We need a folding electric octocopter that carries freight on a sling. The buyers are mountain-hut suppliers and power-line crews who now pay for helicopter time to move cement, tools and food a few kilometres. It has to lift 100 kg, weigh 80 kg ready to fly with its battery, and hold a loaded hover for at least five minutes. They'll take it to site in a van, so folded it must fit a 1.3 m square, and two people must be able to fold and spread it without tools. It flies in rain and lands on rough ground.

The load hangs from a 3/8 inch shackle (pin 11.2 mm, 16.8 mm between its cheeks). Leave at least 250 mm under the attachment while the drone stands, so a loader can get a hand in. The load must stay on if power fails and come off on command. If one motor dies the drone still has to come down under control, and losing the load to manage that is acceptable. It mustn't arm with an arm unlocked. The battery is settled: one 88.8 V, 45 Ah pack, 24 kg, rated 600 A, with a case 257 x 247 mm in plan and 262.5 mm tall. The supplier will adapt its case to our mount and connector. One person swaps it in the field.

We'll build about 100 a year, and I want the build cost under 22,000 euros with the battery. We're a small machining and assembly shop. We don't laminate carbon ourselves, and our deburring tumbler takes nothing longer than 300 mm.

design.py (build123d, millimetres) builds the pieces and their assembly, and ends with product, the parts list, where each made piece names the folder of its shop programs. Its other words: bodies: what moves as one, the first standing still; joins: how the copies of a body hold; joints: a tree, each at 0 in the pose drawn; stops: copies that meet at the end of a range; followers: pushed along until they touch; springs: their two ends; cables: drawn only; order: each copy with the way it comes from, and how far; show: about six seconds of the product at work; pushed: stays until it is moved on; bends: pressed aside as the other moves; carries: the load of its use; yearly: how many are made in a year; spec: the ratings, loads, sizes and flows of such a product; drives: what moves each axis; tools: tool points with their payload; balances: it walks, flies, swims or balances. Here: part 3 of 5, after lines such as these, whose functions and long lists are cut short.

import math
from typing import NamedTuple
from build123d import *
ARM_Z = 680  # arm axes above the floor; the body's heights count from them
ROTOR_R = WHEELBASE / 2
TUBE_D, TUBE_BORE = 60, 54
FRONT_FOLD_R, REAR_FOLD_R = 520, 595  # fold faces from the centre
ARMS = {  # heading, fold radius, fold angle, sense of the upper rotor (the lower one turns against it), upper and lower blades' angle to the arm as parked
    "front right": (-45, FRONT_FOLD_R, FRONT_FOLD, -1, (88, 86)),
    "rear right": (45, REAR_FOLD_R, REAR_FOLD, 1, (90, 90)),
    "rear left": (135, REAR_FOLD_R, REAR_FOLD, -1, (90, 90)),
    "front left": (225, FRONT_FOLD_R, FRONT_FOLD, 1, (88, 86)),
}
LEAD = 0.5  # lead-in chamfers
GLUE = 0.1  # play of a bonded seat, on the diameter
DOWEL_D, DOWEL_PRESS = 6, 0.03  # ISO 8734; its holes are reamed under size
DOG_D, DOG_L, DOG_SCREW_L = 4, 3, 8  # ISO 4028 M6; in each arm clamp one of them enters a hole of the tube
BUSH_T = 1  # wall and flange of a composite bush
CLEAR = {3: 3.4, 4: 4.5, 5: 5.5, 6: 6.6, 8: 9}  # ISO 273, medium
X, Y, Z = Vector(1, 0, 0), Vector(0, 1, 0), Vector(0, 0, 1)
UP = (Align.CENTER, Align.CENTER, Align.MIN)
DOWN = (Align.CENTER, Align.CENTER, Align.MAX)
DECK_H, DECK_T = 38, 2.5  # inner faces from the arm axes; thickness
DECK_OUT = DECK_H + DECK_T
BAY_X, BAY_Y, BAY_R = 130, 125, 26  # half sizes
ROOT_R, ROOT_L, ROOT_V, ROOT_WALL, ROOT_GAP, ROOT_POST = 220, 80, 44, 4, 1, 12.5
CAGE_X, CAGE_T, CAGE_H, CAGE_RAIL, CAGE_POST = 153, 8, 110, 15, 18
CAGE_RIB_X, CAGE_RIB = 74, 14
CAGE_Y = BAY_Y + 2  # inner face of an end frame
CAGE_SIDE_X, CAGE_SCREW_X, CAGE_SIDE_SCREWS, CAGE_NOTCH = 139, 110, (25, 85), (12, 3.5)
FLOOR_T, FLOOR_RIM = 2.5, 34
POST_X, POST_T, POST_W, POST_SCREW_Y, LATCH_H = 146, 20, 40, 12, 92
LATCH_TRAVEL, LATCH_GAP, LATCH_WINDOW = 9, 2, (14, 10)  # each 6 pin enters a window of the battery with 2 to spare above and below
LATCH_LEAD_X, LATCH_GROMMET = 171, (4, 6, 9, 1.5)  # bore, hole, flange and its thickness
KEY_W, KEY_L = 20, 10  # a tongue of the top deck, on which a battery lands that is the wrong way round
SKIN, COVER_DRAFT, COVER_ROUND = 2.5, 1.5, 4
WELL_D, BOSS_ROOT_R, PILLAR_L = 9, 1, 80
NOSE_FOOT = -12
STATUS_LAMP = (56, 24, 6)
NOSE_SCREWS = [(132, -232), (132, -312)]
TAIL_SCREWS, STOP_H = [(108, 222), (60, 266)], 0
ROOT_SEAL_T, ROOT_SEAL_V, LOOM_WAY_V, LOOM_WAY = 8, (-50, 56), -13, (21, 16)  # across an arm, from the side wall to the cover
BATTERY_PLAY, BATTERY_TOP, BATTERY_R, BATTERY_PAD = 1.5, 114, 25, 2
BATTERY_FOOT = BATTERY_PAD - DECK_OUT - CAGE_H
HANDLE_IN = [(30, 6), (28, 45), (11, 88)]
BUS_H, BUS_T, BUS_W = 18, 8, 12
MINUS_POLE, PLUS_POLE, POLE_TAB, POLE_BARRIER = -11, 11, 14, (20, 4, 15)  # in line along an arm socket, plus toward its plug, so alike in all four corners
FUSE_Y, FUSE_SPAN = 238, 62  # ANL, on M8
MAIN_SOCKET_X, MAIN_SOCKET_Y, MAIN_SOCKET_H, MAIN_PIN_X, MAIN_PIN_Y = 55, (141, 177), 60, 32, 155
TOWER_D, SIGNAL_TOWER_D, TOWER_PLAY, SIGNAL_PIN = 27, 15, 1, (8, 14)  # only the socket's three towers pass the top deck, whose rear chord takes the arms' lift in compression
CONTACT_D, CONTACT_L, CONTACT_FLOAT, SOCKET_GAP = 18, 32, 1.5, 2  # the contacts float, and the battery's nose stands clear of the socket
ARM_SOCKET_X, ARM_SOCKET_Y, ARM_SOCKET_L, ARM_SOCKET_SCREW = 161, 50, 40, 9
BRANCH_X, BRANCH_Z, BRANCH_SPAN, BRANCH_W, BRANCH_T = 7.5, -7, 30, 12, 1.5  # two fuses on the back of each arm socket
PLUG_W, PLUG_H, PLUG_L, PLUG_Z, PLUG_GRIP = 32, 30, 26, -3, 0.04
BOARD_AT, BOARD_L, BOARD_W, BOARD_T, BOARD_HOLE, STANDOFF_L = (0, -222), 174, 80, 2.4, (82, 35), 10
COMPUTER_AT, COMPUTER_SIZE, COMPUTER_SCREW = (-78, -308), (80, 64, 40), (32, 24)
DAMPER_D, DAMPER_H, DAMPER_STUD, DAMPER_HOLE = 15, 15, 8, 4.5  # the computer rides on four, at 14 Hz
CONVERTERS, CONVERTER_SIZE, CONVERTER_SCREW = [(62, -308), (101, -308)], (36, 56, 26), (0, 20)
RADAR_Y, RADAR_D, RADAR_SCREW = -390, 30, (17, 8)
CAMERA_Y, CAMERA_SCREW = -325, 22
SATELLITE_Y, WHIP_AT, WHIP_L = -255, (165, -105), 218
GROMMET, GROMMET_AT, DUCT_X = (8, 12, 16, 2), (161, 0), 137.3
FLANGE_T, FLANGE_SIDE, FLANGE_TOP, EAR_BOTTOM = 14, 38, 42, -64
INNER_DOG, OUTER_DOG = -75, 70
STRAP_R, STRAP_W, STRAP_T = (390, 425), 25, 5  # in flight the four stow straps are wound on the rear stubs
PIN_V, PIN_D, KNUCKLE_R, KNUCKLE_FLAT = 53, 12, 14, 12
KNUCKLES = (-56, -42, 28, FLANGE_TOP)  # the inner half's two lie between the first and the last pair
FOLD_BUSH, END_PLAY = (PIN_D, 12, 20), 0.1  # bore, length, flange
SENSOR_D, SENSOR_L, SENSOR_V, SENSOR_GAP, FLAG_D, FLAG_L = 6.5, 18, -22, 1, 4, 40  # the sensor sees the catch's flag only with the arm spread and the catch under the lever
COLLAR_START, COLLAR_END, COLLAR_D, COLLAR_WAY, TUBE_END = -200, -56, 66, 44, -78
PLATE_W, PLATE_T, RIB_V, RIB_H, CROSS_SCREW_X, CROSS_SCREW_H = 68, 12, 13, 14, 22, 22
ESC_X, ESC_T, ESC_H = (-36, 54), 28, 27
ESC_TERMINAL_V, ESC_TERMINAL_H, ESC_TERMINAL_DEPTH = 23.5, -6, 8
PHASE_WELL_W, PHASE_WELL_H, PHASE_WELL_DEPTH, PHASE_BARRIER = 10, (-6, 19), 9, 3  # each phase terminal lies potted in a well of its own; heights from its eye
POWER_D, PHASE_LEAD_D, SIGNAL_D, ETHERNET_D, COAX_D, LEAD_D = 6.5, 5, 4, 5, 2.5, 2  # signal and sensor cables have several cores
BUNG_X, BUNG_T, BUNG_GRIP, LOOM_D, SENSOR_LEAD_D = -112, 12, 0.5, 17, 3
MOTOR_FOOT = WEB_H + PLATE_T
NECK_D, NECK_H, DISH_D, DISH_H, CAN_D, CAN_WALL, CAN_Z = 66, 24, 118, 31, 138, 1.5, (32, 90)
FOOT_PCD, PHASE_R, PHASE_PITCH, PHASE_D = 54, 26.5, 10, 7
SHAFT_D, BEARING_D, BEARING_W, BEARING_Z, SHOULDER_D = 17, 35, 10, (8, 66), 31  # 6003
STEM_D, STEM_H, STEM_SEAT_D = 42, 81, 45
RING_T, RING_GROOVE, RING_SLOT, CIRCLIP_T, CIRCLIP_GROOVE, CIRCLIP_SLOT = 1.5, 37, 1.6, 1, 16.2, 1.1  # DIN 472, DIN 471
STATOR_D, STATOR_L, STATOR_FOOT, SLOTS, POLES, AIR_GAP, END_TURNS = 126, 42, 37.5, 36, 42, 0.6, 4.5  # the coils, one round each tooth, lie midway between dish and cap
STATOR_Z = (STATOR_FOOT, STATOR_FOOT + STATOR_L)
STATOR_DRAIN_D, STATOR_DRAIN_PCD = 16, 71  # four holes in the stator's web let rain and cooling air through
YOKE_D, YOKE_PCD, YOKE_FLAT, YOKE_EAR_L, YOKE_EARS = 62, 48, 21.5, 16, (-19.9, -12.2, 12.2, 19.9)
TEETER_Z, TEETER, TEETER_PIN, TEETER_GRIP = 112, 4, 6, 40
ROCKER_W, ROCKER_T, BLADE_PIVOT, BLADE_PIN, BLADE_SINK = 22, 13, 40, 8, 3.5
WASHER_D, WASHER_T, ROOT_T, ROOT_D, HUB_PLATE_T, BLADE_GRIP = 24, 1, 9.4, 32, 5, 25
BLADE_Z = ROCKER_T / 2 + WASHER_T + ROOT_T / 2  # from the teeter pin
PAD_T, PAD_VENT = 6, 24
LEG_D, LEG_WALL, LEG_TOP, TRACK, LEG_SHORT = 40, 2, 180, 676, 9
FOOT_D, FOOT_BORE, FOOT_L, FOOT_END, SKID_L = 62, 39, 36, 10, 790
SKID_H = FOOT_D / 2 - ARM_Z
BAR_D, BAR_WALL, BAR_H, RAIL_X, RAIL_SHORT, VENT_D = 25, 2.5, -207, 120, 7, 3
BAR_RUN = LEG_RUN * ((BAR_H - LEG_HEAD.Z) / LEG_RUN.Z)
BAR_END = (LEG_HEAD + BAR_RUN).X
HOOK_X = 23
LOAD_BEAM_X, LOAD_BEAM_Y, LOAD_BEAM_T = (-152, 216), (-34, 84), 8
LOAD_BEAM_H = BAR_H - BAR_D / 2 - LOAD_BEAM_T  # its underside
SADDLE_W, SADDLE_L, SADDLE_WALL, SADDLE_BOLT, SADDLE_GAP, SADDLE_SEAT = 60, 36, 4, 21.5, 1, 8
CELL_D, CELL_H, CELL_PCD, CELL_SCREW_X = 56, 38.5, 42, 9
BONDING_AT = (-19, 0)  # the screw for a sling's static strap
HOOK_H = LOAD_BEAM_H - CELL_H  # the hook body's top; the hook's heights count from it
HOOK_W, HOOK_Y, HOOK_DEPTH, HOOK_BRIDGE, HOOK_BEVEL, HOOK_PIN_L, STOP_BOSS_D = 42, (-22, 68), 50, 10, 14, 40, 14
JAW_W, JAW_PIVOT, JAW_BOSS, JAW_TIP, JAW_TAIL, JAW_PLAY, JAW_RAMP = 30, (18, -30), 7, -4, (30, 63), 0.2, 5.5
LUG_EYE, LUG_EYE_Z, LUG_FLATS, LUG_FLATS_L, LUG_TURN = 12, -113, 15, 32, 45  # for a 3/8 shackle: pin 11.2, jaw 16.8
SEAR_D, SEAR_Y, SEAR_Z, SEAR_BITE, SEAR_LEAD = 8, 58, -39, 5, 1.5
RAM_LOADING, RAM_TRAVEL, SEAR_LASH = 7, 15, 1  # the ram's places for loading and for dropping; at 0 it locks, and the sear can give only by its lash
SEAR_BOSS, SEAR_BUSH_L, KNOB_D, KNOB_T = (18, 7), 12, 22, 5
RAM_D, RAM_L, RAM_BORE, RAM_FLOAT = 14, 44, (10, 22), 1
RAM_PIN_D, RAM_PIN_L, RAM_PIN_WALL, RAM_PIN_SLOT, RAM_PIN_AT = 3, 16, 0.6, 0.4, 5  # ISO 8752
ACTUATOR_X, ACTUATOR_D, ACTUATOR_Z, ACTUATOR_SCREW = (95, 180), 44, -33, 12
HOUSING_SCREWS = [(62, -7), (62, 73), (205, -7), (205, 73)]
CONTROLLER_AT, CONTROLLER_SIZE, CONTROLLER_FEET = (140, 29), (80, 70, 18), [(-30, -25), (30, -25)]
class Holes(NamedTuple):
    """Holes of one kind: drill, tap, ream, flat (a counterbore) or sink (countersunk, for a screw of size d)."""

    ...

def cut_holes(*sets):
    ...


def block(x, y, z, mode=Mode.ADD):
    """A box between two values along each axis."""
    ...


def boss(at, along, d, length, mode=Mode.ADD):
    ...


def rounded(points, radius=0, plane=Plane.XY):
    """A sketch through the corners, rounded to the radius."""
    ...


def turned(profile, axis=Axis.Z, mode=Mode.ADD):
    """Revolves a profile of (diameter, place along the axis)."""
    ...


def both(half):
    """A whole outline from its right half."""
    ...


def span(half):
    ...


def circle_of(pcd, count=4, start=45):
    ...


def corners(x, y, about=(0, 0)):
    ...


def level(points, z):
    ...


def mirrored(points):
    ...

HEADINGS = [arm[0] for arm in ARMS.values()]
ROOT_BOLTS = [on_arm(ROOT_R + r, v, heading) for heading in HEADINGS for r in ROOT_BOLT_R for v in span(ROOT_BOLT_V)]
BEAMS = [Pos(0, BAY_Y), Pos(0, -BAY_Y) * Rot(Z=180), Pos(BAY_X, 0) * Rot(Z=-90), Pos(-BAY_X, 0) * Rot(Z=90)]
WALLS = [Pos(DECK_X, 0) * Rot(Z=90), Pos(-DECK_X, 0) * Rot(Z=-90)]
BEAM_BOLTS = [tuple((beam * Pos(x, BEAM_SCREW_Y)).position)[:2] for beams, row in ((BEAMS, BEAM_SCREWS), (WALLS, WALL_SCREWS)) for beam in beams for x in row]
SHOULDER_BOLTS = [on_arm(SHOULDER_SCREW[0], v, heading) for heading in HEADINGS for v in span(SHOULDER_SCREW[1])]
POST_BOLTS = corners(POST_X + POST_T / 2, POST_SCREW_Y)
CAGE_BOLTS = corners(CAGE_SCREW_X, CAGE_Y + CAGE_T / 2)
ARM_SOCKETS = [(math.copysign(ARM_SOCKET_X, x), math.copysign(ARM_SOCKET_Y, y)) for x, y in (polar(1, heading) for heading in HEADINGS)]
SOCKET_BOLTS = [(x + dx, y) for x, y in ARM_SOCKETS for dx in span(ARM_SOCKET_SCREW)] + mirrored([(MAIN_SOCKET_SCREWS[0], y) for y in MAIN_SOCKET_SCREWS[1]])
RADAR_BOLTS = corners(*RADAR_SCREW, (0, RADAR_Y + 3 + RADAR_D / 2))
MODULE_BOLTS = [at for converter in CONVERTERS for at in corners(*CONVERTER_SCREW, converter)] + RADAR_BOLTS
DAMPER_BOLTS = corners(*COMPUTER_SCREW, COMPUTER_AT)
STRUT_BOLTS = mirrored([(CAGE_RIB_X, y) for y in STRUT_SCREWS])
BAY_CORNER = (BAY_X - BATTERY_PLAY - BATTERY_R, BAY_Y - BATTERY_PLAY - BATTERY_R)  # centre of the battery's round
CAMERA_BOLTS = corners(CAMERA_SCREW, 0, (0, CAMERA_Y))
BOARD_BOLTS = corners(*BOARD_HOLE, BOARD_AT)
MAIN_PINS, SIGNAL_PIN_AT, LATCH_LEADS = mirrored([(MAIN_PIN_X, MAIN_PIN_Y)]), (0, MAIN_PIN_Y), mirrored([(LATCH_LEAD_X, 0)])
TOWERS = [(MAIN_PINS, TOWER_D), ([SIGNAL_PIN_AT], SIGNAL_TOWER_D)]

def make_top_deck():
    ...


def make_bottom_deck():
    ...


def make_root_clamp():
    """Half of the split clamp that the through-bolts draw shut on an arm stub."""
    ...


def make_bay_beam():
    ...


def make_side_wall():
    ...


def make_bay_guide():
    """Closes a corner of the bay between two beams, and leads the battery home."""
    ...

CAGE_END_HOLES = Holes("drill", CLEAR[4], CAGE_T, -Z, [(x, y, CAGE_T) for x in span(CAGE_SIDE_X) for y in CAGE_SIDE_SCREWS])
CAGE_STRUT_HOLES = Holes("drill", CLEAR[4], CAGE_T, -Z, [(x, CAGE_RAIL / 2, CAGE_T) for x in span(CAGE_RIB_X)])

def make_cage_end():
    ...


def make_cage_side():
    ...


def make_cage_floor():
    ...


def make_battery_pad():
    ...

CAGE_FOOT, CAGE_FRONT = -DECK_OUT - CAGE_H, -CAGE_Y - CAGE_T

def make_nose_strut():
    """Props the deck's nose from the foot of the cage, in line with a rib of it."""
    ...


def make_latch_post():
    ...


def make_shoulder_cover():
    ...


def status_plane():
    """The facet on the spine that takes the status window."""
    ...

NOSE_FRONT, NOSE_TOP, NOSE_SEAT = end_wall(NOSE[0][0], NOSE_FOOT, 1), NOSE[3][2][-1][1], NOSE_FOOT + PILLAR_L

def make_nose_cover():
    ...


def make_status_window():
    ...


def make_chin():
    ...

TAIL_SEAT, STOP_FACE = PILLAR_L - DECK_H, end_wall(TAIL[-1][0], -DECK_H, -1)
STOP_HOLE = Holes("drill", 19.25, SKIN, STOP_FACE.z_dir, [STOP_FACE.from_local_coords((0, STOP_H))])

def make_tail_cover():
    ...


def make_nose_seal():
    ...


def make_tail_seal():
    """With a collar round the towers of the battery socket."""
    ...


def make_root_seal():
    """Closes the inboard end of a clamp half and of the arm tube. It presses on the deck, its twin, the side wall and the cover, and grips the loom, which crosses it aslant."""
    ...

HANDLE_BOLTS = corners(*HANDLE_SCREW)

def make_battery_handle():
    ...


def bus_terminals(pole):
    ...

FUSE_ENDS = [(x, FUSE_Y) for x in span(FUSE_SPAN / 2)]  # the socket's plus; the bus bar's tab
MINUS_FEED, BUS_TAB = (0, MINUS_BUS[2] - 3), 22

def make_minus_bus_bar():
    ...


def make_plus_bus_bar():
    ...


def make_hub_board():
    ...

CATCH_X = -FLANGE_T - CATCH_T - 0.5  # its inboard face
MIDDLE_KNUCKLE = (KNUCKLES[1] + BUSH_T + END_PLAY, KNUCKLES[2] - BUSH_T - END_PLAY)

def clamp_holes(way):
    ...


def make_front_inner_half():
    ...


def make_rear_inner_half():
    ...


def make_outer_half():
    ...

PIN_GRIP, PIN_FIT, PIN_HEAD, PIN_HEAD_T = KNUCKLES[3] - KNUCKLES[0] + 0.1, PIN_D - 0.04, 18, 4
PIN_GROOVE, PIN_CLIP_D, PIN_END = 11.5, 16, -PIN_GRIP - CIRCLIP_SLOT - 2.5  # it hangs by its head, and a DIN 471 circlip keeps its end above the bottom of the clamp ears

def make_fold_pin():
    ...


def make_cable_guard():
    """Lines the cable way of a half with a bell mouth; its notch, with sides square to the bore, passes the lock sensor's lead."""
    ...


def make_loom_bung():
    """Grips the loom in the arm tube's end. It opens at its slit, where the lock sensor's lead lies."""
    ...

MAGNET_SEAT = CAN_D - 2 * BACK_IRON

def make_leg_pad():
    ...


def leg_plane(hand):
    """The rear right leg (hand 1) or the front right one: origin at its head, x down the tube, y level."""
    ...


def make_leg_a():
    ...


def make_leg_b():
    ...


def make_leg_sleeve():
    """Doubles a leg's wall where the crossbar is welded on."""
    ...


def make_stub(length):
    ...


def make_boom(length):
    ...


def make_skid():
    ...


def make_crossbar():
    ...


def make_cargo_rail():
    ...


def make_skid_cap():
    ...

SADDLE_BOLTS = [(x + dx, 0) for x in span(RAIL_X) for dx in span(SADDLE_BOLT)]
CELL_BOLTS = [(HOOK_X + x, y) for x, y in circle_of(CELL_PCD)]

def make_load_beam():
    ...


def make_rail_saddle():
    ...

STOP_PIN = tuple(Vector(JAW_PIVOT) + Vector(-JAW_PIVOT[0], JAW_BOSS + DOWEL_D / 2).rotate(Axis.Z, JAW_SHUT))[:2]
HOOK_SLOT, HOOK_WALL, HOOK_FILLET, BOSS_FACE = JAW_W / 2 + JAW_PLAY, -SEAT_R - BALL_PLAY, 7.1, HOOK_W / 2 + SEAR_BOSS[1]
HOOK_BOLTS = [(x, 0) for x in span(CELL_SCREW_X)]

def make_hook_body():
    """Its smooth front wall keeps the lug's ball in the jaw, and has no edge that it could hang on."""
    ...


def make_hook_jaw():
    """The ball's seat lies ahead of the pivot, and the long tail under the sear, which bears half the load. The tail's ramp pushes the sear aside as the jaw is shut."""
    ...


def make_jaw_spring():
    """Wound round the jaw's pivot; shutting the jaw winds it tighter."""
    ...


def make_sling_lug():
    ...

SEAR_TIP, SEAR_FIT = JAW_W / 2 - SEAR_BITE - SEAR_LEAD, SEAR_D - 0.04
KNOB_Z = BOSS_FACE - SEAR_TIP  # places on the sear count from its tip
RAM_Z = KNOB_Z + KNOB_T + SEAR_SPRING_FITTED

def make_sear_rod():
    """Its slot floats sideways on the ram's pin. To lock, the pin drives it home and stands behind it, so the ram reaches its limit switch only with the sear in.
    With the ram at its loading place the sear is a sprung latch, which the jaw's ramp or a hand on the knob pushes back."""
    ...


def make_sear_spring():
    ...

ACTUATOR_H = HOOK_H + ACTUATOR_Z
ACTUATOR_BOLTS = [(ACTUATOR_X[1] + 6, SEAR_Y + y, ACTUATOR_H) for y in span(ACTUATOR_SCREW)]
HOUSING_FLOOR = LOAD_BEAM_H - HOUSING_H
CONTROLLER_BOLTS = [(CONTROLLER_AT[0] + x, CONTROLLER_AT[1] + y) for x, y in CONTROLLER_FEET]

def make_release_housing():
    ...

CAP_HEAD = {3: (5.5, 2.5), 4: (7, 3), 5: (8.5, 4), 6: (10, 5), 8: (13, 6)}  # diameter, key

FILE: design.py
BUTTON_HEAD = {3: (5.7, 2), 4: (7.6, 2.5), 5: (9.5, 3), 6: (10.5, 4), 8: (14, 5)}
LOCK_NUT = {5: (8, 4.7, 6.2), 6: (10, 5.2, 7)}  # across flats, hexagon, height
PLAIN_WASHER = {5: (5.3, 10, 1)}  # ISO 7089: bore, diameter, thickness
SPRING_WASHER = {4: (8, 1), 5: (11, 1.2), 6: (14, 1.5), 8: (18, 2)}  # conical, captive: diameter, thickness when drawn flat
SHOULDER_SCREWS = {6: (5, 9.5, 10, 4.5, 3), 8: (6, 11, 13, 5.5, 4)}  # ISO 7379: thread, its length, head, its height, key


def make_ring(bore, d, length):
    with BuildPart() as ring:
        Cylinder(d / 2, length, align=UP)
        Hole(bore / 2)
    return ring.part


def cut_socket(key, top, depth):
    with BuildSketch(Plane.XY.offset(top), mode=Mode.PRIVATE) as hexagon:
        RegularPolygon(key / 2, 6, major_radius=False)
    extrude(hexagon.sketch, -depth, mode=Mode.SUBTRACT)


def shank(d, length, top=0):
    return [(0, -length), (0.8 * d, -length), (d, 0.1 * d - length), (d, top)]


def make_screw(standard, d, length):
    with BuildPart() as screw:
        if standard == "ISO4762":
            head, key = CAP_HEAD[d]
            turned(shank(d, length) + [(head, 0), (head, 0.9 * d), (0.9 * head, d), (0, d)])
            cut_socket(key, d, 0.55 * d)
        elif standard == "ISO7380":
            head, key = BUTTON_HEAD[d]
            turned(shank(d, length) + [(head, 0), (head, 0.08 * d), (0.85 * head, 0.3 * d), (0.52 * head, 0.55 * d), (0, 0.55 * d)])
            cut_socket(key, 0.55 * d, 0.35 * d)
        else:
            turned(shank(d, length, -0.62 * d) + [(2.24 * d, 0), (0, 0)])
            cut_socket(BUTTON_HEAD[d][1], 0, 0.4 * d)
    return screw.part


def make_terminal_screw(d, length):
    (washer, t), (head, key) = SPRING_WASHER[d], BUTTON_HEAD[d]
    with BuildPart() as screw:
        turned(shank(d, length - t) + [(washer, 0), (washer, t), (head, t), (head, t + 0.08 * d), (0.85 * head, t + 0.3 * d), (0.52 * head, t + 0.55 * d), (0, t + 0.55 * d)])
        cut_socket(key, t + 0.55 * d, 0.35 * d)
    return screw.part


def make_dog_screw():
    top = DOG_SCREW_L - DOG_L
    with BuildPart() as screw:
        turned([(0, -DOG_L), (DOG_D - LEAD, -DOG_L), (DOG_D, LEAD - DOG_L), (DOG_D, 0), (6, 0), (6, top), (0, top)])
        cut_socket(3, top, 3)
    return screw.part


def make_shoulder_screw(d, length):
    thread, thread_l, head, head_h, key = SHOULDER_SCREWS[d]
    with BuildPart() as screw:
        turned(shank(thread, thread_l) + [(d - 0.02, 0), (d - 0.02, length), (head, length), (head, length + head_h - LEAD), (head - 2 * LEAD, length + head_h), (0, length + head_h)])
        cut_socket(key, length + head_h, 0.6 * head_h)
    return screw.part


def make_hexagon(bore, flats, height):
    with BuildPart() as nut:
        with BuildSketch():
            RegularPolygon(flats / 2, 6, major_radius=False)
            Circle(bore / 2, mode=Mode.SUBTRACT)
        extrude(amount=height)
    return nut.part


def make_standoff():
    with BuildPart() as standoff:
        Cylinder(0.59 * 5.5, STANDOFF_L, align=UP)
        chamfer(standoff.edges().filter_by(GeomType.CIRCLE), 0.08 * 5.5)
        with BuildSketch():
            RegularPolygon(5.5 / 2, 6, major_radius=False, rotation=30)
            Circle(3 / 2, mode=Mode.SUBTRACT)
        extrude(amount=STANDOFF_L, mode=Mode.INTERSECT)
    return standoff.part


def make_lock_nut(d):
    flats, hexagon, height = LOCK_NUT[d]
    with BuildPart() as nut:
        add(make_hexagon(d, flats, hexagon))
        turned([(d, hexagon), (0.94 * flats, hexagon), (0.8 * flats, height), (d, height)])
    return nut.part


def make_insert():
    with BuildPart() as insert:
        Cylinder(2.5, 8, align=DOWN)
        Hole(2)
    return insert.part


def make_dowel(length):
    with BuildPart() as pin:
        turned([(0, 0), (DOWEL_D - 0.64, 0), (DOWEL_D, 1.2), (DOWEL_D, length), (0, length)])
        fillet(pin.edges().sort_by(Axis.Z)[-1], 0.08 * DOWEL_D)
    return pin.part


def make_set_screw():
    with BuildPart() as screw:
        turned(shank(4, 5) + [(0, 0)])
        cut_socket(2, 0, 2)
    return screw.part


def make_plain_pin(d, length):
    with BuildPart() as pin:
        Cylinder(d / 2, length, align=UP)
        chamfer(pin.edges().filter_by(GeomType.CIRCLE), d / 10)
    return pin.part


def make_ram_pin():
    with BuildPart() as pin:
        Cylinder(RAM_PIN_D / 2, RAM_PIN_L, align=UP)
        chamfer(pin.edges().filter_by(GeomType.CIRCLE), RAM_PIN_WALL / 2)
        Hole(RAM_PIN_D / 2 - RAM_PIN_WALL)
        block(span(RAM_PIN_SLOT / 2), (-RAM_PIN_D, 0), (0, RAM_PIN_L), Mode.SUBTRACT)
    return pin.part


def make_disc_spring(d, bore, thick, free):
    with BuildPart() as disc:
        turned([(d, 0), (d, thick), (bore, free), (bore, free - thick)])
    return disc.part


def make_damper():
    with BuildPart() as damper:
        turned([(0, 0), (DAMPER_D, 0), (DAMPER_D, DAMPER_H), (4, DAMPER_H), (4, DAMPER_H + DAMPER_STUD), (0, DAMPER_H + DAMPER_STUD)])
        cut_holes(Holes("flat", 4, DAMPER_HOLE, Z, [(0, 0, 0)]))
    return damper.part


PHASE_TONGUE, PHASE_BARREL = (6.6, 1), (6, 5, 15)  # width, thickness; diameter, from, to


def make_phase_lug():
    """About its eye, with the lead toward z and the terminal at y = 0."""
    (width, thick), (d, start, end) = PHASE_TONGUE, PHASE_BARREL
    with BuildPart() as lug:
        boss((0, 0, 0), Y, width, thick)
        block(span(d / 3), (0, thick), (0, start + 1))
        boss((0, d / 2 + 0.1, start), Z, d, end - start)
        boss((0, 0, 0), Y, 4.3, thick, Mode.SUBTRACT)
    return lug.part


def make_bearing_inner():
    return make_ring(SHAFT_D, 22.8, BEARING_W)


def make_bearing_outer():
    with BuildPart() as ring:
        turned([(23, 0.3), (29.5, 0.3), (29.5, 0), (BEARING_D, 0), (BEARING_D, BEARING_W), (29.5, BEARING_W), (29.5, BEARING_W - 0.3), (23, BEARING_W - 0.3)])
    return ring.part


def make_circlip(bore, d, thick):
    with BuildPart() as clip:
        with BuildSketch():
            Circle(d / 2)
            Circle(bore / 2, mode=Mode.SUBTRACT)
            Rectangle(bore / 5, d, align=(Align.CENTER, Align.MAX), mode=Mode.SUBTRACT)
        extrude(amount=thick)
    return clip.part


def make_bush(bore, length, flange):
    d = bore + 2 * BUSH_T
    with BuildPart() as bush:
        turned([(bore, BUSH_T), (flange, BUSH_T), (flange, 0), (d, 0), (d, BUSH_T - length + 0.6), (d - 0.4, BUSH_T - length), (bore, BUSH_T - length)])
    return bush.part


def make_grommet(bore, hole, flange, t):
    with BuildPart() as grommet:
        turned([(bore, -t), (flange, -t), (flange, 0), (hole, 0), (hole, DECK_T), (flange, DECK_T), (flange, DECK_T + t), (bore, DECK_T + t)])
    return grommet.part


def make_lock_sensor():
    with BuildPart() as sensor:
        Cylinder(SENSOR_D / 2, SENSOR_L, align=DOWN)
    return sensor.part


def make_plunger_body():
    with BuildPart() as body:
        add(make_hexagon(6.06, 14, 7))
        turned([(6.06, 0), (12, 0), (12, -19), (10.2, -20), (6.06, -20)])
    return body.part


def make_plunger_knob():
    tip = -POST_T - LATCH_TRAVEL
    with BuildPart() as knob:
        turned([(0, tip), (5, tip), (6, tip + LEAD), (6, 7.3), (15, 7.3), (15, 14), (25, 21), (25, 27), (18, 31), (0, 31.3)])
    return knob.part


def make_button_body():
    with BuildPart() as body:
        turned([(0, -30), (17, -30), (17, -16), (19, -16), (19, 0), (22, 0), (22, 1.2), (20.4, 2), (14.7, 2), (14.7, -3.1), (0, -3.1)])
        with GridLocations(4.75, 0, 3, 1):
            with Locations((0, 0, -30)):
                Box(0.5, 2.8, 7, align=DOWN)
    return body.part


def make_button_nut():
    with BuildPart() as nut:
        with BuildSketch(Plane.XY.offset(-2)):
            RegularPolygon(22 / 2, 6, major_radius=False)
            Circle(19 / 2 + 0.04, mode=Mode.SUBTRACT)
        extrude(amount=-3)
    return nut.part


def make_button():
    with BuildPart() as button:
        boss((0, 0, -0.5), Z, 14.5, 2.8)
    return button.part


# ================================================================ bought units
YOKE_RING, TOOTH_W = (94, 100), 3.5  # the stator's back iron


def make_stator_stack():
    low, high = STATOR_Z
    with BuildPart() as stack:
        with BuildSketch(Plane.XY.offset(low)):
            with PolarLocations(YOKE_RING[0] / 2, SLOTS):
                Rectangle(STATOR_D / 4, TOOTH_W, align=(Align.MIN, Align.CENTER))
            Circle(YOKE_RING[1] / 2)
            Circle(STATOR_D / 2, mode=Mode.INTERSECT)
            Circle((STEM_D + GLUE) / 2, mode=Mode.SUBTRACT)
            with Locations(*circle_of(STATOR_DRAIN_PCD)):
                Circle(STATOR_DRAIN_D / 2, mode=Mode.SUBTRACT)
        extrude(amount=high - low)
        turned([(STEM_D + 6, low + 4), (YOKE_RING[0], low + 4), (YOKE_RING[0], high), (STEM_D + 6, high)], mode=Mode.SUBTRACT)
    return stack.part


def make_stator_windings():
    low, high = STATOR_Z
    inner, outer = YOKE_RING[1], STATOR_D - 5
    with BuildPart() as coils:
        turned([(inner, low - END_TURNS + 2), (inner + 4, low - END_TURNS), (outer - 4, low - END_TURNS), (outer, low - END_TURNS + 2), (outer, high + END_TURNS - 2), (outer - 4, high + END_TURNS), (inner + 4, high + END_TURNS), (inner, high + END_TURNS - 2)])
        block(span(PHASE_PITCH + 4), (PHASE_R - 3, inner / 2 + 4), (low - END_TURNS, low - 2))  # the three terminals
        with Locations((0, 0, low)):
            with PolarLocations(inner / 2 - 2, SLOTS):
                Box(STATOR_D / 4, TOOTH_W, high - low, align=(Align.MIN, Align.CENTER, Align.MIN), mode=Mode.SUBTRACT)
    return coils.part


def make_magnet_ring():
    bore = STATOR_D + 2 * AIR_GAP
    with BuildPart() as ring:
        with BuildSketch(Plane.XY.offset(STATOR_Z[0])):
            Circle((MAGNET_SEAT - GLUE) / 2)
            Circle(bore / 2, mode=Mode.SUBTRACT)
            with PolarLocations(bore / 2, POLES):
                Rectangle(4.6, 1.5, mode=Mode.SUBTRACT)  # between the magnets
        extrude(amount=STATOR_Z[1] - STATOR_Z[0])
    return ring.part


ESC_SCREWS, ESC_SEAT = [(0, h) for h in span(CROSS_SCREW_H)], 6
ESC_TERMINALS = [(k * (PHASE_WELL_W + PHASE_BARRIER), ESC_TERMINAL_V, ESC_TERMINAL_H) for k in (-1, 0, 1)]
TERMINAL_BLOCK = (span(1.5 * PHASE_WELL_W + 2 * PHASE_BARRIER), (ESC_TERMINAL_V - ESC_TERMINAL_DEPTH - 1, ESC_TERMINAL_V + PHASE_WELL_DEPTH),
                  (ESC_TERMINAL_H + PHASE_WELL_H[0] - PHASE_BARRIER, ESC_TERMINAL_H + PHASE_WELL_H[1]))


def make_speed_controller():
    """Its power and signal leads are potted into its inboard end, and run through the arm to the arm plug."""
    outer, (along, _, (low, _)) = RIB_V + ESC_T, TERMINAL_BLOCK
    with BuildPart() as case:
        block(ESC_X, (RIB_V, outer), span(ESC_H))
        fillet(case.edges().filter_by(Axis.Y), 4)
        with Locations((sum(ESC_X) / 2, outer, 0)):
            with GridLocations(7, 0, 12, 1):
                Box(4, 14, 2 * ESC_H, mode=Mode.SUBTRACT)  # cooling fins
        block(along, (ESC_TERMINAL_V, outer), (low, ESC_H), Mode.SUBTRACT)  # the motor's leads hang into this bay
        block(*TERMINAL_BLOCK, Mode.SUBTRACT)
        seats = [(x, RIB_V + ESC_SEAT, h) for x, h in ESC_SCREWS]
        cut_holes(Holes("drill", CLEAR[4], ESC_SEAT, -Y, seats), Holes("flat", 8, ESC_T, Y, seats))
    return case.part


def phase_well(at=(0, 0, 0), mode=Mode.ADD):
    x, y, z = at
    block([x + dx for dx in span(PHASE_WELL_W / 2)], (y, y + PHASE_WELL_DEPTH), [z + h for h in PHASE_WELL_H], mode)


def make_terminal_block():
    """The controller's insulating block, whose barriers part the phases from each other and from the case."""
    with BuildPart() as terminals:
        block(*TERMINAL_BLOCK)
        for at in ESC_TERMINALS:
            phase_well(at, Mode.SUBTRACT)
        cut_holes(Holes("flat", 4, ESC_TERMINAL_DEPTH, -Y, ESC_TERMINALS))
    return terminals.part


def make_terminal_potting():
    """Fills a well over its screw and lug, and up round the lead's insulation; it peels out for service."""
    (washer, washer_t), (d, start, end) = SPRING_WASHER[4], PHASE_BARREL
    with BuildPart() as potting:
        phase_well()
        boss((0, 0, 0), Y, washer, PHASE_TONGUE[1] + washer_t + 0.55 * 4, Mode.SUBTRACT)
        block(span(d / 3), (0, PHASE_TONGUE[1]), (0, start + 1), Mode.SUBTRACT)
        boss((0, d / 2 + 0.1, start), Z, d, end - start, Mode.SUBTRACT)
        boss((0, d / 2 + 0.1, end), Z, PHASE_LEAD_D, PHASE_WELL_H[1] - end, Mode.SUBTRACT)
    return potting.part


def make_lead_potting():
    """Seals a phase lead into its hole in the motor base."""
    return make_ring(PHASE_LEAD_D, PHASE_D - GLUE, DISH_H)


MAIN_PIN_D, MAIN_PIN_L, MAIN_PIN_TAPER, BATTERY_NOSE = 12, 30, 4, MAIN_SOCKET_H + SOCKET_GAP


def make_battery():
    x, y = BAY_X - BATTERY_PLAY, BAY_Y - BATTERY_PLAY
    with BuildPart() as battery:
        with BuildSketch(Plane.XY.offset(BATTERY_FOOT)):
            RectangleRounded(2 * x, 2 * y, BATTERY_R)
        extrude(amount=BATTERY_TOP - BATTERY_FOOT)
        fillet(battery.edges().group_by(Axis.Z)[-1], 6)
        chamfer(battery.edges().group_by(Axis.Z)[0], 3)
        extrude(rounded(both([(POST_X - LATCH_GAP, LATCH_H - 14), (POST_X - LATCH_GAP, BATTERY_TOP - 5)]), 4, Plane.XZ), 32, both=True)  # latch lugs
        extrude(rounded([(y - 5, BATTERY_NOSE), (MAIN_SOCKET_Y[1], BATTERY_NOSE), (MAIN_SOCKET_Y[1], 90), (y - 5, 104)], plane=Plane.YZ), MAIN_SOCKET_X - 3, both=True)
        block(span(KEY_W / 2 + 2), (BAY_Y - KEY_L - 2, y), (BATTERY_FOOT, DECK_OUT + 4), Mode.SUBTRACT)  # keyway
        for at in level(MAIN_PINS, BATTERY_NOSE):
            boss(at, -Z, MAIN_PIN_D, MAIN_PIN_L)
        chamfer([e for e in battery.edges().filter_by(GeomType.CIRCLE) if abs(e.center().Z - BATTERY_NOSE + MAIN_PIN_L) < 0.01], MAIN_PIN_TAPER / 2)
        boss((*SIGNAL_PIN_AT, BATTERY_NOSE), -Z, *SIGNAL_PIN)
        with BuildSketch(*[Plane.YZ.offset(at) for at in span(POST_X)]):
            with Locations((0, LATCH_H)):
                RectangleRounded(*LATCH_WINDOW, 2)
        extrude(amount=LATCH_TRAVEL + LATCH_GAP, both=True, mode=Mode.SUBTRACT)
        cut_holes(Holes("flat", 5, 12, -Z, level(HANDLE_BOLTS, BATTERY_TOP)))
    return battery.part


MAIN_TERMINALS, MAIN_TERMINAL_DEPTH = [(*MINUS_FEED, BUS_H), (*FUSE_ENDS[0], BUS_H + BUS_T), (*FUSE_ENDS[1], BUS_H)], 17


def make_main_socket():
    with BuildPart() as socket:
        block(span(MAIN_SOCKET_X), MAIN_SOCKET_Y, (-DECK_H, DECK_H - 0.5))
        fillet(socket.edges().filter_by(Axis.Z), 4)
        for points, d in TOWERS:
            for at in level(points, 0):
                boss(at, Z, d, MAIN_SOCKET_H)
        block(span(MAIN_SOCKET_X - 10), (MAIN_SOCKET_Y[1], FUSE_Y + 12), (-DECK_H, BUS_H - 8))
        for x, y, h in MAIN_TERMINALS:
            boss((x, y, h), -Z, 18, 20)
        cut_holes(Holes("flat", 8, MAIN_TERMINAL_DEPTH, -Z, MAIN_TERMINALS), Holes("flat", 5, 12, Z, level(SOCKET_BOLTS[-4:], -DECK_H)))
        for points, (d, depth) in ((MAIN_PINS, (CONTACT_D, CONTACT_L)), ([SIGNAL_PIN_AT], SIGNAL_PIN)):
            cut_holes(Holes("flat", d + 2 * CONTACT_FLOAT, depth, -Z, level(points, MAIN_SOCKET_H)))
    return socket.part


def make_socket_contact():
    with BuildPart() as contact:
        turned([(0, -CONTACT_L), (CONTACT_D, -CONTACT_L), (CONTACT_D, 0), (MAIN_PIN_D + MAIN_PIN_TAPER, 0), (MAIN_PIN_D, -MAIN_PIN_TAPER), (MAIN_PIN_D, -MAIN_PIN_L), (0, -MAIN_PIN_L)])
    return contact.part


FUSE_T = 2


def make_main_fuse():
    with BuildPart() as fuse:
        with BuildSketch():
            RectangleRounded(FUSE_SPAN + 20, 20, 3)
            with GridLocations(FUSE_SPAN, 0, 2, 1):
                Circle(CLEAR[8] / 2, mode=Mode.SUBTRACT)
        extrude(amount=FUSE_T)
        block(span(16), span(11), (-3, 8))
    return fuse.part


def make_branch_fuse():
    with BuildPart() as fuse:
        with BuildSketch():
            RectangleRounded(BRANCH_W, BRANCH_SPAN + 11, 2)
            with GridLocations(0, BRANCH_SPAN, 1, 2):
                Circle(CLEAR[5] / 2, mode=Mode.SUBTRACT)
        extrude(amount=BRANCH_T)
        block(span(BRANCH_W / 2), span(8), (0, 8))
    return fuse.part


POLES_ON_SOCKET, PLUG_NOSE = [(0, pole, BUS_H) for pole in (MINUS_POLE, PLUS_POLE)], 12
BRANCH_TERMINALS = [(x, -ARM_SOCKET_L / 2, z) for x, z in corners(BRANCH_X, BRANCH_SPAN / 2, (0, BRANCH_Z))]


def plug_nose(play):
    """Keyed by its two cut corners."""
    w, h = PLUG_W / 2 - 3 + play, PLUG_H / 2 - 3 + play
    return rounded(both([(w, PLUG_Z - h), (w, PLUG_Z + h - 5), (w - 5, PLUG_Z + h)]), 1, Plane.XZ.offset(-ARM_SOCKET_L / 2))


def make_arm_socket():
    with BuildPart() as socket:
        extrude(rounded(both([(14, -DECK_H), (14, -26), (19, -22), (19, BUS_H)]), plane=Plane.XZ), ARM_SOCKET_L / 2, both=True)
        with Locations((0, 0, BUS_H)):
            Box(*POLE_BARRIER, align=UP)
        extrude(plug_nose(-PLUG_GRIP / 2), PLUG_NOSE, dir=-Y, mode=Mode.SUBTRACT)
        cut_holes(Holes("flat", 6, 8, -Z, POLES_ON_SOCKET), Holes("flat", 5, 12, Z, [(x, 0, -DECK_H) for x in span(ARM_SOCKET_SCREW)]), Holes("flat", 5, 9, Y, BRANCH_TERMINALS))
    return socket.part


def make_arm_plug():
    with BuildPart() as plug:
        block(span(PLUG_W / 2), (ARM_SOCKET_L / 2, ARM_SOCKET_L / 2 + PLUG_L), (PLUG_Z - PLUG_H / 2, PLUG_Z + PLUG_H / 2))
        fillet(plug.edges().filter_by(Axis.Y), 4)
        extrude(plug_nose(0), PLUG_NOSE - 1, dir=-Y)
    return plug.part


def make_module(size, feet, fins=0):
    """A sealed electronics case, with tapped feet and cooling fins."""
    length, width, height = size
    with BuildPart() as case:
        Box(length, width, height, align=UP)
        fillet(case.edges().filter_by(Axis.Z), 4)
        if fins:
            with Locations((0, 0, height)):
                with GridLocations(7, 0, fins, 1):
                    Box(4, width, 14, mode=Mode.SUBTRACT)
        cut_holes(Holes("flat", 4, 9, Z, level(feet, 0)))
    return case.part


def make_status_lamp():
    with BuildPart() as lamp:
        Box(*STATUS_LAMP, align=DOWN)
    return lamp.part


def make_radar():
    with BuildPart() as radar:
        extrude(rounded(both([(30, 6), (46, 18), (46, 64), (33, 79)]), 6, Plane.XZ.offset(-RADAR_Y)), RADAR_D + 3, dir=Y)
        block(span(27), (RADAR_Y + 3, RADAR_Y + 3 + RADAR_D), (-DECK_H, 8))
        cut_holes(Holes("flat", 4, 9, Z, level(RADAR_BOLTS, -DECK_H)))
    return radar.part


def make_camera_neck():
    with BuildPart() as neck:
        turned([(0, 0), (58, 0), (56, -9), (34, -10), (22, -35), (0, -35)])
        cut_holes(Holes("flat", 4, 7, -Z, [(x, 0, 0) for x in span(CAMERA_SCREW)]))
        with Locations((0, 0, -45)):
            Sphere(13)
        turned([(0, -50), (20, -52), (58, -55), (58, -58), (0, -58)])
    return neck.part


def make_camera_dome():
    with BuildPart() as dome:
        with BuildSketch(Plane.XZ):
            with BuildLine():
                ThreePointArc((29, -58), (19, -76), (0, -85))
                Polyline((0, -85), (0, -58), (29, -58))
            make_face()
        revolve(axis=Axis.Z)
    return dome.part


def make_satellite_antenna():
    with BuildPart() as antenna:
        turned([(0, -12), (12, -12), (12, 0), (44, 0), (32, 36), (26, 40), (0, 40)])
    return antenna.part


def make_whip_antenna():
    with BuildPart() as whip:
        turned([(0, 10), (8, 10), (8, 0), (16, 0), (16, -92), (6, -98), (5, 9 - WHIP_L), (8, 7 - WHIP_L), (8, 2 - WHIP_L), (4, -WHIP_L), (0, -WHIP_L)])
    return whip.part


def make_load_cell():
    with BuildPart() as cell:
        turned([(0, 0), (CELL_D, 0), (CELL_D, -22), (CELL_D - 5, -26), (CELL_D - 5, -CELL_H), (0, -CELL_H)])
        cut_holes(Holes("flat", 6, 14, -Z, level(circle_of(CELL_PCD), 0)), Holes("flat", 6, 13, Z, level(HOOK_BOLTS, -CELL_H)))
    return cell.part


RAM_IN = HOOK_X + SEAR_TIP + RAM_Z + RAM_L - ACTUATOR_X[0]


def make_actuator_case():
    start, end = ACTUATOR_X
    with BuildPart() as case:
        turned([(0, start), (ACTUATOR_D - 10, start), (ACTUATOR_D, start + 8), (ACTUATOR_D, end - 2), (ACTUATOR_D - 4, end), (0, end)], Axis.X)
        cut_holes(Holes("flat", RAM_D + 0.1, RAM_IN + RAM_TRAVEL, X, [(start, 0, SEAR_Z - ACTUATOR_Z)]), Holes("flat", 4, 9, -X, [(end, y, 0) for y in span(ACTUATOR_SCREW)]))
    return case.part


def make_actuator_ram():
    with BuildPart() as ram:
        Cylinder(RAM_D / 2, RAM_L, align=UP)
        cut_holes(Holes("flat", *RAM_BORE, Z, [(0, 0, 0)]), Holes("drill", RAM_PIN_D, RAM_D, X, [(-RAM_D / 2, 0, RAM_PIN_AT)]))
    return ram.part


# ================================================================ places
def facing(at, way):
    """Puts a part's origin at a point and its z along a direction."""
    return Location(Plane(at, z_dir=way))


def each(frames, *places):
    return [frame * place for frame in frames for place in places]


def heads(points, h, way):
    """Screws of the body at one height, heads toward way."""
    return [BODY * facing((x, y, h), way) for x, y in points]


BODY = Pos(0, 0, ARM_Z)
FLIP, HALF_TURN = Rot(X=180), Rot(Z=180)
ROOTS = [BODY * Rot(Z=heading) for heading in HEADINGS]
ROOT_HANDS = [math.copysign(1, x * y) for x, y in ARM_SOCKETS]  # the side of an arm on which the nose or tail cover lies
ROOT_SEALS = [root * Location(Plane((ROOT_R - ROOT_SEAL_T / 2, 0, 0), x_dir=Y * hand, z_dir=X * hand * up)) * Pos(Z=-ROOT_SEAL_T / 2) for root, hand in zip(ROOTS, ROOT_HANDS) for up in (1, -1)]
FOLDS = [root * Pos(arm[1], 0) for root, arm in zip(ROOTS, ARMS.values())]
FRONT, REAR = (0, 3), (1, 2)
PODS = each(ROOTS, Pos(ROTOR_R, 0))
SIDES = each(PODS, Pos(), FLIP)  # each pod's upper and lower drive
MOTORS = each(SIDES, Pos(Z=MOTOR_FOOT))
ROTORS = [(name, which, sense * way, way * sense * parked) for name, (_, _, _, sense, angles) in ARMS.items() for which, way, parked in zip(("upper", "lower"), (1, -1), angles)]
BELLS = [motor * Rot(Z=rotor[3]) for motor, rotor in zip(MOTORS, ROTORS)]
HUBS = each(BELLS, Pos(Z=TEETER_Z) * Rot(Y=-TEETER))
PIVOTS = each(HUBS, Pos(BLADE_PIVOT, 0), HALF_TURN * Pos(BLADE_PIVOT, 0))
BLADES = [(ROTORS[k // 2][2], pivot * Pos(Z=BLADE_Z) * (FLIP if k // 2 % 2 else Pos())) for k, pivot in enumerate(PIVOTS)]
HUB_PLATE_Z = BLADE_Z + ROOT_T / 2 + WASHER_T
DISC_Z, BLADE_SCREW_Z = HUB_PLATE_Z + HUB_PLATE_T, BLADE_SINK - ROCKER_T / 2 + BLADE_GRIP  # the shoulder ends inside the plate
TEETER_END = YOKE_EARS[0] + TEETER_GRIP
CATCHES = each(FOLDS, Location(Plane.YZ.offset(CATCH_X)))
PLUNGERS = [BODY * facing((side * (POST_X + POST_T), 0, LATCH_H), X * side) for side in (1, -1)]
GUIDES = [BODY * turn * Pos(*BAY_CORNER) for turn in (Pos(), FLIP, HALF_TURN, HALF_TURN * FLIP)]
SOCKETS = [BODY * Pos(x, y) * (HALF_TURN if y < 0 else Pos()) for x, y in ARM_SOCKETS]
BRANCHES = each(SOCKETS, *[Location(Plane.XZ.offset(ARM_SOCKET_L / 2)) * Pos(x, BRANCH_Z) for x in span(BRANCH_X)])
BUTTON = BODY * Location(Plane(STOP_HOLE.at[0], x_dir=X, z_dir=-STOP_HOLE.along))
HOOK = BODY * Pos(HOOK_X, 0, HOOK_H)
SEAR_AT = HOOK * facing((SEAR_TIP, SEAR_Y, SEAR_Z), X)
LEG_HEADS = [BODY * turn * Location(leg_plane(hand)) for turn in (Pos(), HALF_TURN) for hand in (-1, 1)]
SKIDS = [BODY * Pos(side * TRACK / 2, 0, SKID_H) * Rot(Z=90) for side in (1, -1)]
BOARD_H = STANDOFF_L - DECK_H
COMPUTER_H = DAMPER_H - DECK_H
STUBS = {fold: fold - FLANGE_T - ROOT_R for fold in (FRONT_FOLD_R, REAR_FOLD_R)}  # tube lengths
BOOMS = {fold: ROTOR_R + TUBE_END - fold - FLANGE_T for fold in (FRONT_FOLD_R, REAR_FOLD_R)}

TERMINAL_SCREWS = {"Terminal screw": (6, 16), "Feed screw": (8, 25), "Fuse screw": (8, 16), "Branch screw": (5, 10), "Phase screw": (4, 8)}

SCREWS = {
    "Root bolt": ("ISO4762", 6, 100),
    "Top deck screw": ("ISO7380", 5, 10),
    "Bottom deck screw": ("ISO7380", 5, 10),
    "Post screw": ("ISO7380", 5, 12),
    "Cage top screw": ("ISO7380", 4, 12),
    "Cage floor screw": ("ISO7380", 4, 12),
    "Cage side screw": ("ISO7380", 4, 16),
    "Strut head screw": ("ISO7380", 4, 12),
    "Strut foot screw": ("ISO7380", 4, 16),
    "Shoulder screw": ("ISO7380", 4, 12),
    "Nose screw": ("ISO4762", 4, 35),
    "Tail screw": ("ISO7380", 4, 10),
    "Cover screw": ("ISO7380", 4, 10),
    "Handle screw": ("ISO4762", 5, 16),
    "Socket screw": ("ISO7380", 5, 12),
    "Module screw": ("ISO7380", 4, 10),
    "Damper screw": ("ISO7380", 4, 6),
    "Camera screw": ("ISO7380", 4, 8),
    "Board screw": ("ISO7380", 3, 6),
    "Clamp screw": ("ISO4762", 6, 20),
    "Small band screw": ("ISO4762", 4, 20),
    "Large band screw": ("ISO4762", 6, 20),
    "Collar screw": ("ISO4762", 5, 18),
    "Cross screw": ("ISO10642", 5, 25),
    "Controller screw": ("ISO4762", 4, 12),
    "Pod screw": ("ISO7380", 4, 8),
    "Motor foot screw": ("ISO4762", 6, 16),
    "Yoke screw": ("ISO4762", 5, 12),
    "Saddle bolt": ("ISO4762", 6, 30),
    "Cell screw": ("ISO7380", 6, 20),
    "Bonding screw": ("ISO7380", 5, 8),
    "Hook screw": ("ISO7380", 6, 20),
    "Housing screw": ("ISO7380", 4, 16),
    "Actuator screw": ("ISO4762", 4, 12),
}


def copies(piece, places):
    return [place * piece for place in places]


def screws(name, places):
    return copies(make_screw(*SCREWS[name]) if name in SCREWS else make_terminal_screw(*TERMINAL_SCREWS[name]), places)


def arms(which, frames):
    return [frames[k] for k in which]


if __name__ == "__main__":
    assembly = Compound(children=[
        BODY * Pos(Z=-DECK_OUT) * make_bottom_deck(),  # Bottom deck-1
        BODY * Pos(Z=DECK_H) * make_top_deck(),  # Top deck-1
        *copies(make_bay_beam(), each([BODY], *BEAMS)),  # Bay beam
        *copies(make_side_wall(), each([BODY], *WALLS)),  # Side wall
        *copies(make_bay_guide(), GUIDES),  # Bay guide
        *screws("Top deck screw", heads(BEAM_BOLTS, DECK_OUT, Z)),  # Top deck screw
        *screws("Bottom deck screw", heads(BEAM_BOLTS, -DECK_OUT, -Z)),  # Bottom deck screw
        *copies(make_root_clamp(), each(ROOTS, Pos(ROOT_R, 0), Pos(ROOT_R, 0) * FLIP)),  # Root clamp
        *copies(make_root_seal(), ROOT_SEALS),  # Root seal
        *copies(make_dog_screw(), each(ROOTS, *[facing((ROOT_R + ROOT_L / 2, 0, h), Z * h) for h in span(TUBE_D / 2)])),  # Root dog
        *screws("Root bolt", heads(ROOT_BOLTS, DECK_OUT, Z)),  # Root bolt
        *copies(make_lock_nut(6), heads(ROOT_BOLTS, -DECK_OUT - PAD_T, -Z)),  # Root nut
        *copies(make_cage_end(), each([BODY, BODY * HALF_TURN], Pos(0, -CAGE_Y, CAGE_FOOT) * Rot(X=90))),  # Cage end
        *copies(make_cage_side(), each([BODY * Rot(Z=90), BODY * Rot(Z=-90)], Pos(0, CAGE_T / 2 - CAGE_SIDE_X, CAGE_FOOT) * Rot(X=90))),  # Cage side
        BODY * Pos(Z=CAGE_FOOT - FLOOR_T) * make_cage_floor(),  # Cage floor-1
        BODY * Pos(Z=CAGE_FOOT) * make_battery_pad(),  # Battery pad-1
        *screws("Cage top screw", heads(CAGE_BOLTS, -DECK_H, Z)),  # Cage top screw
        *screws("Cage floor screw", heads(CAGE_BOLTS, CAGE_FOOT - FLOOR_T, -Z)),  # Cage floor screw
        *screws("Cage side screw", each([BODY, BODY * HALF_TURN], *[facing((x, -CAGE_Y - CAGE_T, CAGE_FOOT + h), -Y) for x, h, _ in CAGE_END_HOLES.at])),  # Cage side screw
        *copies(make_nose_strut(), [BODY * Location(Plane.YZ.offset(x - CAGE_T / 2)) for x in span(CAGE_RIB_X)]),  # Nose strut
        *screws("Strut head screw", heads(STRUT_BOLTS, -DECK_H, Z)),  # Strut head screw
        *screws("Strut foot screw", [BODY * facing((x, -CAGE_Y, CAGE_FOOT + h), Y) for x, h, _ in CAGE_STRUT_HOLES.at]),  # Strut foot screw
        *copies(make_latch_post(), each([BODY, BODY * HALF_TURN], Pos(Z=DECK_OUT) * Location(Plane.YZ.offset(POST_X)))),  # Latch post
        *screws("Post screw", heads(POST_BOLTS, DECK_H, -Z)),  # Post screw
        *copies(make_plunger_body(), PLUNGERS),  # Plunger body
        *copies(make_plunger_knob(), PLUNGERS),  # Plunger knob
        *copies(make_grommet(*LATCH_GROMMET), heads(LATCH_LEADS, DECK_H, Z)),  # Latch grommet
        BODY * make_battery(),  # Battery-1
        BODY * Pos(Z=BATTERY_TOP) * make_battery_handle(),  # Battery handle-1
        *screws("Handle screw", heads(HANDLE_BOLTS, BATTERY_TOP + HANDLE_IN[0][1], Z)),  # Handle screw
        *copies(make_shoulder_cover(), each(ROOTS, Pos(Z=DECK_OUT) * Rot(Z=-90))),  # Shoulder cover
        *screws("Shoulder screw", heads(SHOULDER_BOLTS, DECK_OUT + SKIN, Z)),  # Shoulder screw
        BODY * make_nose_cover(),  # Nose cover-1
        BODY * Location(status_plane()) * make_status_window(),  # Status window-1
        BODY * Location(status_plane()) * make_status_lamp(),  # Status lamp-1
        BODY * make_chin(),  # Chin-1
        BODY * make_tail_cover(),  # Tail cover-1
        BODY * Pos(Z=DECK_OUT) * HALF_TURN * make_nose_seal(),  # Nose seal-1
        BODY * Pos(Z=DECK_OUT) * make_tail_seal(),  # Tail seal-1
        *copies(make_hexagon(4, 7, PILLAR_L), heads(mirrored(NOSE_SCREWS), NOSE_FOOT, Z) + heads(mirrored(TAIL_SCREWS), -DECK_H, Z)),  # Pillar
        *screws("Cover screw", heads(mirrored(NOSE_SCREWS), NOSE_SEAT + SKIN, Z) + heads(mirrored(TAIL_SCREWS), TAIL_SEAT + SKIN, Z)),  # Cover screw
        *screws("Nose screw", heads(mirrored(NOSE_SCREWS), -DECK_OUT, -Z)),  # Nose screw
        *screws("Tail screw", heads(mirrored(TAIL_SCREWS), -DECK_OUT, -Z)),  # Tail screw
        BUTTON * make_button_body(),  # Stop button body-1
        BUTTON * make_button(),  # Stop button-1
        BUTTON * Pos(Z=2 - SKIN) * make_button_nut(),  # Stop button nut-1
        BODY * make_main_socket(),  # Battery socket-1
        *copies(make_socket_contact(), heads(MAIN_PINS, MAIN_SOCKET_H, Z)),  # Socket contact
        *copies(make_arm_socket(), SOCKETS),  # Arm socket
        *copies(make_branch_fuse(), BRANCHES),  # Branch fuse
        *screws("Branch screw", each(BRANCHES, *[Pos(0, y, BRANCH_T) for y in span(BRANCH_SPAN / 2)])),  # Branch screw
        *copies(make_arm_plug(), SOCKETS),  # Arm plug
        *screws("Socket screw", heads(SOCKET_BOLTS, -DECK_OUT, -Z)),  # Socket screw
        BODY * Pos(Z=BUS_H) * make_minus_bus_bar(),  # Minus bus bar-1
        BODY * Pos(Z=BUS_H) * make_plus_bus_bar(),  # Plus bus bar-1
        BODY * Pos(0, FUSE_Y, BUS_H + BUS_T) * make_main_fuse(),  # Main fuse-1
        *screws("Terminal screw", heads(bus_terminals(MINUS_POLE) + bus_terminals(PLUS_POLE), BUS_H + BUS_T, Z)),  # Terminal screw
        *screws("Feed screw", heads([MINUS_FEED], BUS_H + BUS_T, Z) + heads(FUSE_ENDS[1:], BUS_H + BUS_T + FUSE_T, Z)),  # Feed screw
        *screws("Fuse screw", heads(FUSE_ENDS[:1], BUS_H + BUS_T + FUSE_T, Z)),  # Fuse screw
        BODY * Pos(*BOARD_AT, BOARD_H) * make_hub_board(),  # Hub board-1
        *copies(make_standoff(), heads(BOARD_BOLTS, -DECK_H, Z)),  # Standoff
        *screws("Board screw", heads(BOARD_BOLTS, -DECK_OUT, -Z) + heads(BOARD_BOLTS, BOARD_H + BOARD_T, Z)),  # Board screw
        BODY * Pos(*COMPUTER_AT, COMPUTER_H) * make_module(COMPUTER_SIZE, corners(*COMPUTER_SCREW), 10),  # Flight computer-1
        *copies(make_damper(), heads(DAMPER_BOLTS, -DECK_H, Z)),  # Damper
        *screws("Damper screw", heads(DAMPER_BOLTS, -DECK_OUT, -Z)),  # Damper screw
        *copies(make_module(CONVERTER_SIZE, corners(*CONVERTER_SCREW), 4), [BODY * Pos(*at, -DECK_H) for at in CONVERTERS]),  # Converter
        BODY * make_radar(),  # Radar-1
        *screws("Module screw", heads(MODULE_BOLTS, -DECK_OUT, -Z) + heads(CONTROLLER_BOLTS, HOUSING_FLOOR, -Z)),  # Module screw
        BODY * Pos(0, CAMERA_Y, -DECK_OUT) * make_camera_neck(),  # Camera neck-1
        BODY * Pos(0, CAMERA_Y, -DECK_OUT) * make_camera_dome(),  # Camera dome-1
        *screws("Camera screw", heads(CAMERA_BOLTS, -DECK_H, Z)),  # Camera screw
        BODY * Pos(0, SATELLITE_Y, NOSE_TOP) * make_satellite_antenna(),  # Satellite antenna-1
        BODY * Pos(0, SATELLITE_Y, NOSE_TOP - SKIN - 2.8) * make_hexagon(12, 15, 2.8),  # Satellite nut-1
        *copies(make_whip_antenna(), heads(mirrored([WHIP_AT]), -DECK_OUT, Z)),  # Whip antenna
        *copies(make_hexagon(8, 13, 4), heads(mirrored([WHIP_AT]), -DECK_H, Z)),  # Whip nut
        BODY * Pos(*GROMMET_AT, -DECK_OUT) * make_grommet(*GROMMET),  # Grommet-1
        *copies(make_leg_pad(), each(ROOTS, Pos(Z=-DECK_OUT - PAD_T))),  # Leg pad
        *copies(make_leg_a(), LEG_HEADS[1::2]),  # Leg A
        *copies(make_leg_b(), LEG_HEADS[::2]),  # Leg B
        *copies(make_leg_sleeve(), each(LEG_HEADS, Pos(BAR_RUN.length, 0))),  # Leg sleeve
        *copies(make_skid(), SKIDS),  # Skid
        *copies(make_skid_cap(), each(SKIDS, *[facing(X * way * (SKID_L / 2 - FOOT_L + FOOT_END), X * way) for way in (1, -1)])),  # Skid cap
        *copies(make_crossbar(), each([BODY, BODY * HALF_TURN], Pos(0, BAR_END, BAR_H))),  # Crossbar
        *copies(make_cargo_rail(), [BODY * Pos(x, 0, BAR_H) * Rot(Z=90) for x in span(RAIL_X)]),  # Cargo rail
        BODY * Pos(Z=LOAD_BEAM_H) * make_load_beam(),  # Load beam-1
        *copies(make_rail_saddle(), [BODY * Pos(x, 0, BAR_H) for x in span(RAIL_X)]),  # Rail saddle
        *screws("Saddle bolt", heads(SADDLE_BOLTS, BAR_H + SADDLE_SEAT, Z)),  # Saddle bolt
        *screws("Bonding screw", heads([BONDING_AT], LOAD_BEAM_H, -Z)),  # Bonding screw
        HOOK * Pos(Z=CELL_H) * make_load_cell(),  # Load cell-1
        *screws("Cell screw", heads(CELL_BOLTS, LOAD_BEAM_H + LOAD_BEAM_T, Z)),  # Cell screw
        HOOK * make_hook_body(),  # Hook body-1
        *screws("Hook screw", [HOOK * facing(at, -Z) for at in level(HOOK_BOLTS, -HOOK_BRIDGE)]),  # Hook screw
        HOOK * make_hook_jaw(),  # Hook jaw-1
        HOOK * make_jaw_spring(),  # Jaw spring-1
        *copies(make_dowel(HOOK_PIN_L), [HOOK * facing((-HOOK_PIN_L / 2, *at), X) for at in (JAW_PIVOT, STOP_PIN)]),  # Hook pin
        HOOK * facing((BOSS_FACE, SEAR_Y, SEAR_Z), -X) * make_ring(SEAR_D, SEAR_D + 2 * BUSH_T, SEAR_BUSH_L),  # Sear bush-1
        HOOK * Rot(Z=LUG_TURN) * make_sling_lug(),  # Sling lug-1
        SEAR_AT * make_sear_rod(),  # Sear rod-1
        SEAR_AT * Pos(Z=KNOB_Z + KNOB_T) * make_sear_spring(),  # Sear spring-1
        SEAR_AT * Pos(Z=RAM_Z) * make_actuator_ram(),  # Actuator ram-1
        SEAR_AT * facing((-RAM_PIN_L / 2, 0, RAM_Z + RAM_PIN_AT), X) * make_ram_pin(),  # Ram pin-1
        BODY * Pos(0, SEAR_Y, ACTUATOR_H) * make_actuator_case(),  # Actuator case-1
        *screws("Actuator screw", [BODY * facing(at, X) for at in ACTUATOR_BOLTS]),  # Actuator screw
        BODY * make_release_housing(),  # Release housing-1
        BODY * Pos(*CONTROLLER_AT, HOUSING_FLOOR + SKIN) * make_module(CONTROLLER_SIZE, CONTROLLER_FEET),  # Release controller-1
        *copies(make_insert(), heads(HOUSING_SCREWS, LOAD_BEAM_H, Z)),  # Insert
        *screws("Housing screw", heads(HOUSING_SCREWS, LOAD_BEAM_H + LOAD_BEAM_T, Z)),  # Housing screw
        *copies(make_stub(STUBS[FRONT_FOLD_R]), each(arms(FRONT, ROOTS), Pos(ROOT_R, 0))),  # Front stub
        *copies(make_stub(STUBS[REAR_FOLD_R]), each(arms(REAR, ROOTS), Pos(ROOT_R, 0))),  # Rear stub
        *copies(make_boom(BOOMS[FRONT_FOLD_R]), each(arms(FRONT, FOLDS), Pos(FLANGE_T, 0))),  # Front arm tube
        *copies(make_boom(BOOMS[REAR_FOLD_R]), each(arms(REAR, FOLDS), Pos(FLANGE_T, 0))),  # Rear arm tube
        *copies(make_ring(TUBE_D, TUBE_D + 2 * STRAP_T, STRAP_W), each(arms(REAR, ROOTS), *[facing(X * r, X) for r in STRAP_R])),  # Stow strap
        *copies(make_loom_bung(), each(PODS, Location(Plane.YZ.offset(BUNG_X)))),  # Loom bung
        *copies(make_front_inner_half(), arms(FRONT, FOLDS)),  # Front inner half
        *copies(make_rear_inner_half(), arms(REAR, FOLDS)),  # Rear inner half
        *copies(make_outer_half(), FOLDS),  # Outer half
        *screws("Clamp screw", each(FOLDS, *[facing(at, -Y) for way in (-1, 1) for at in clamp_holes(way)[1].at])),  # Clamp screw
        *copies(make_dog_screw(), each(FOLDS, *[facing((x, -TUBE_D / 2, 0), -Y) for x in (INNER_DOG, OUTER_DOG)])),  # Fold dog
        *copies(make_cable_guard(), each(FOLDS, HALF_TURN, Pos())),  # Cable guard
        *copies(make_bush(*FOLD_BUSH), each(FOLDS, facing((0, PIN_V, MIDDLE_KNUCKLE[1]), Z), facing((0, PIN_V, MIDDLE_KNUCKLE[0]), -Z))),  # Fold bush
        *copies(make_fold_pin(), each(FOLDS, Pos(0, PIN_V, KNUCKLES[3]))),  # Fold pin
        *copies(make_circlip(PIN_GROOVE, PIN_CLIP_D, CIRCLIP_T), each(FOLDS, Pos(0, PIN_V, KNUCKLES[3] - PIN_GRIP - CIRCLIP_SLOT))),  # Fold circlip
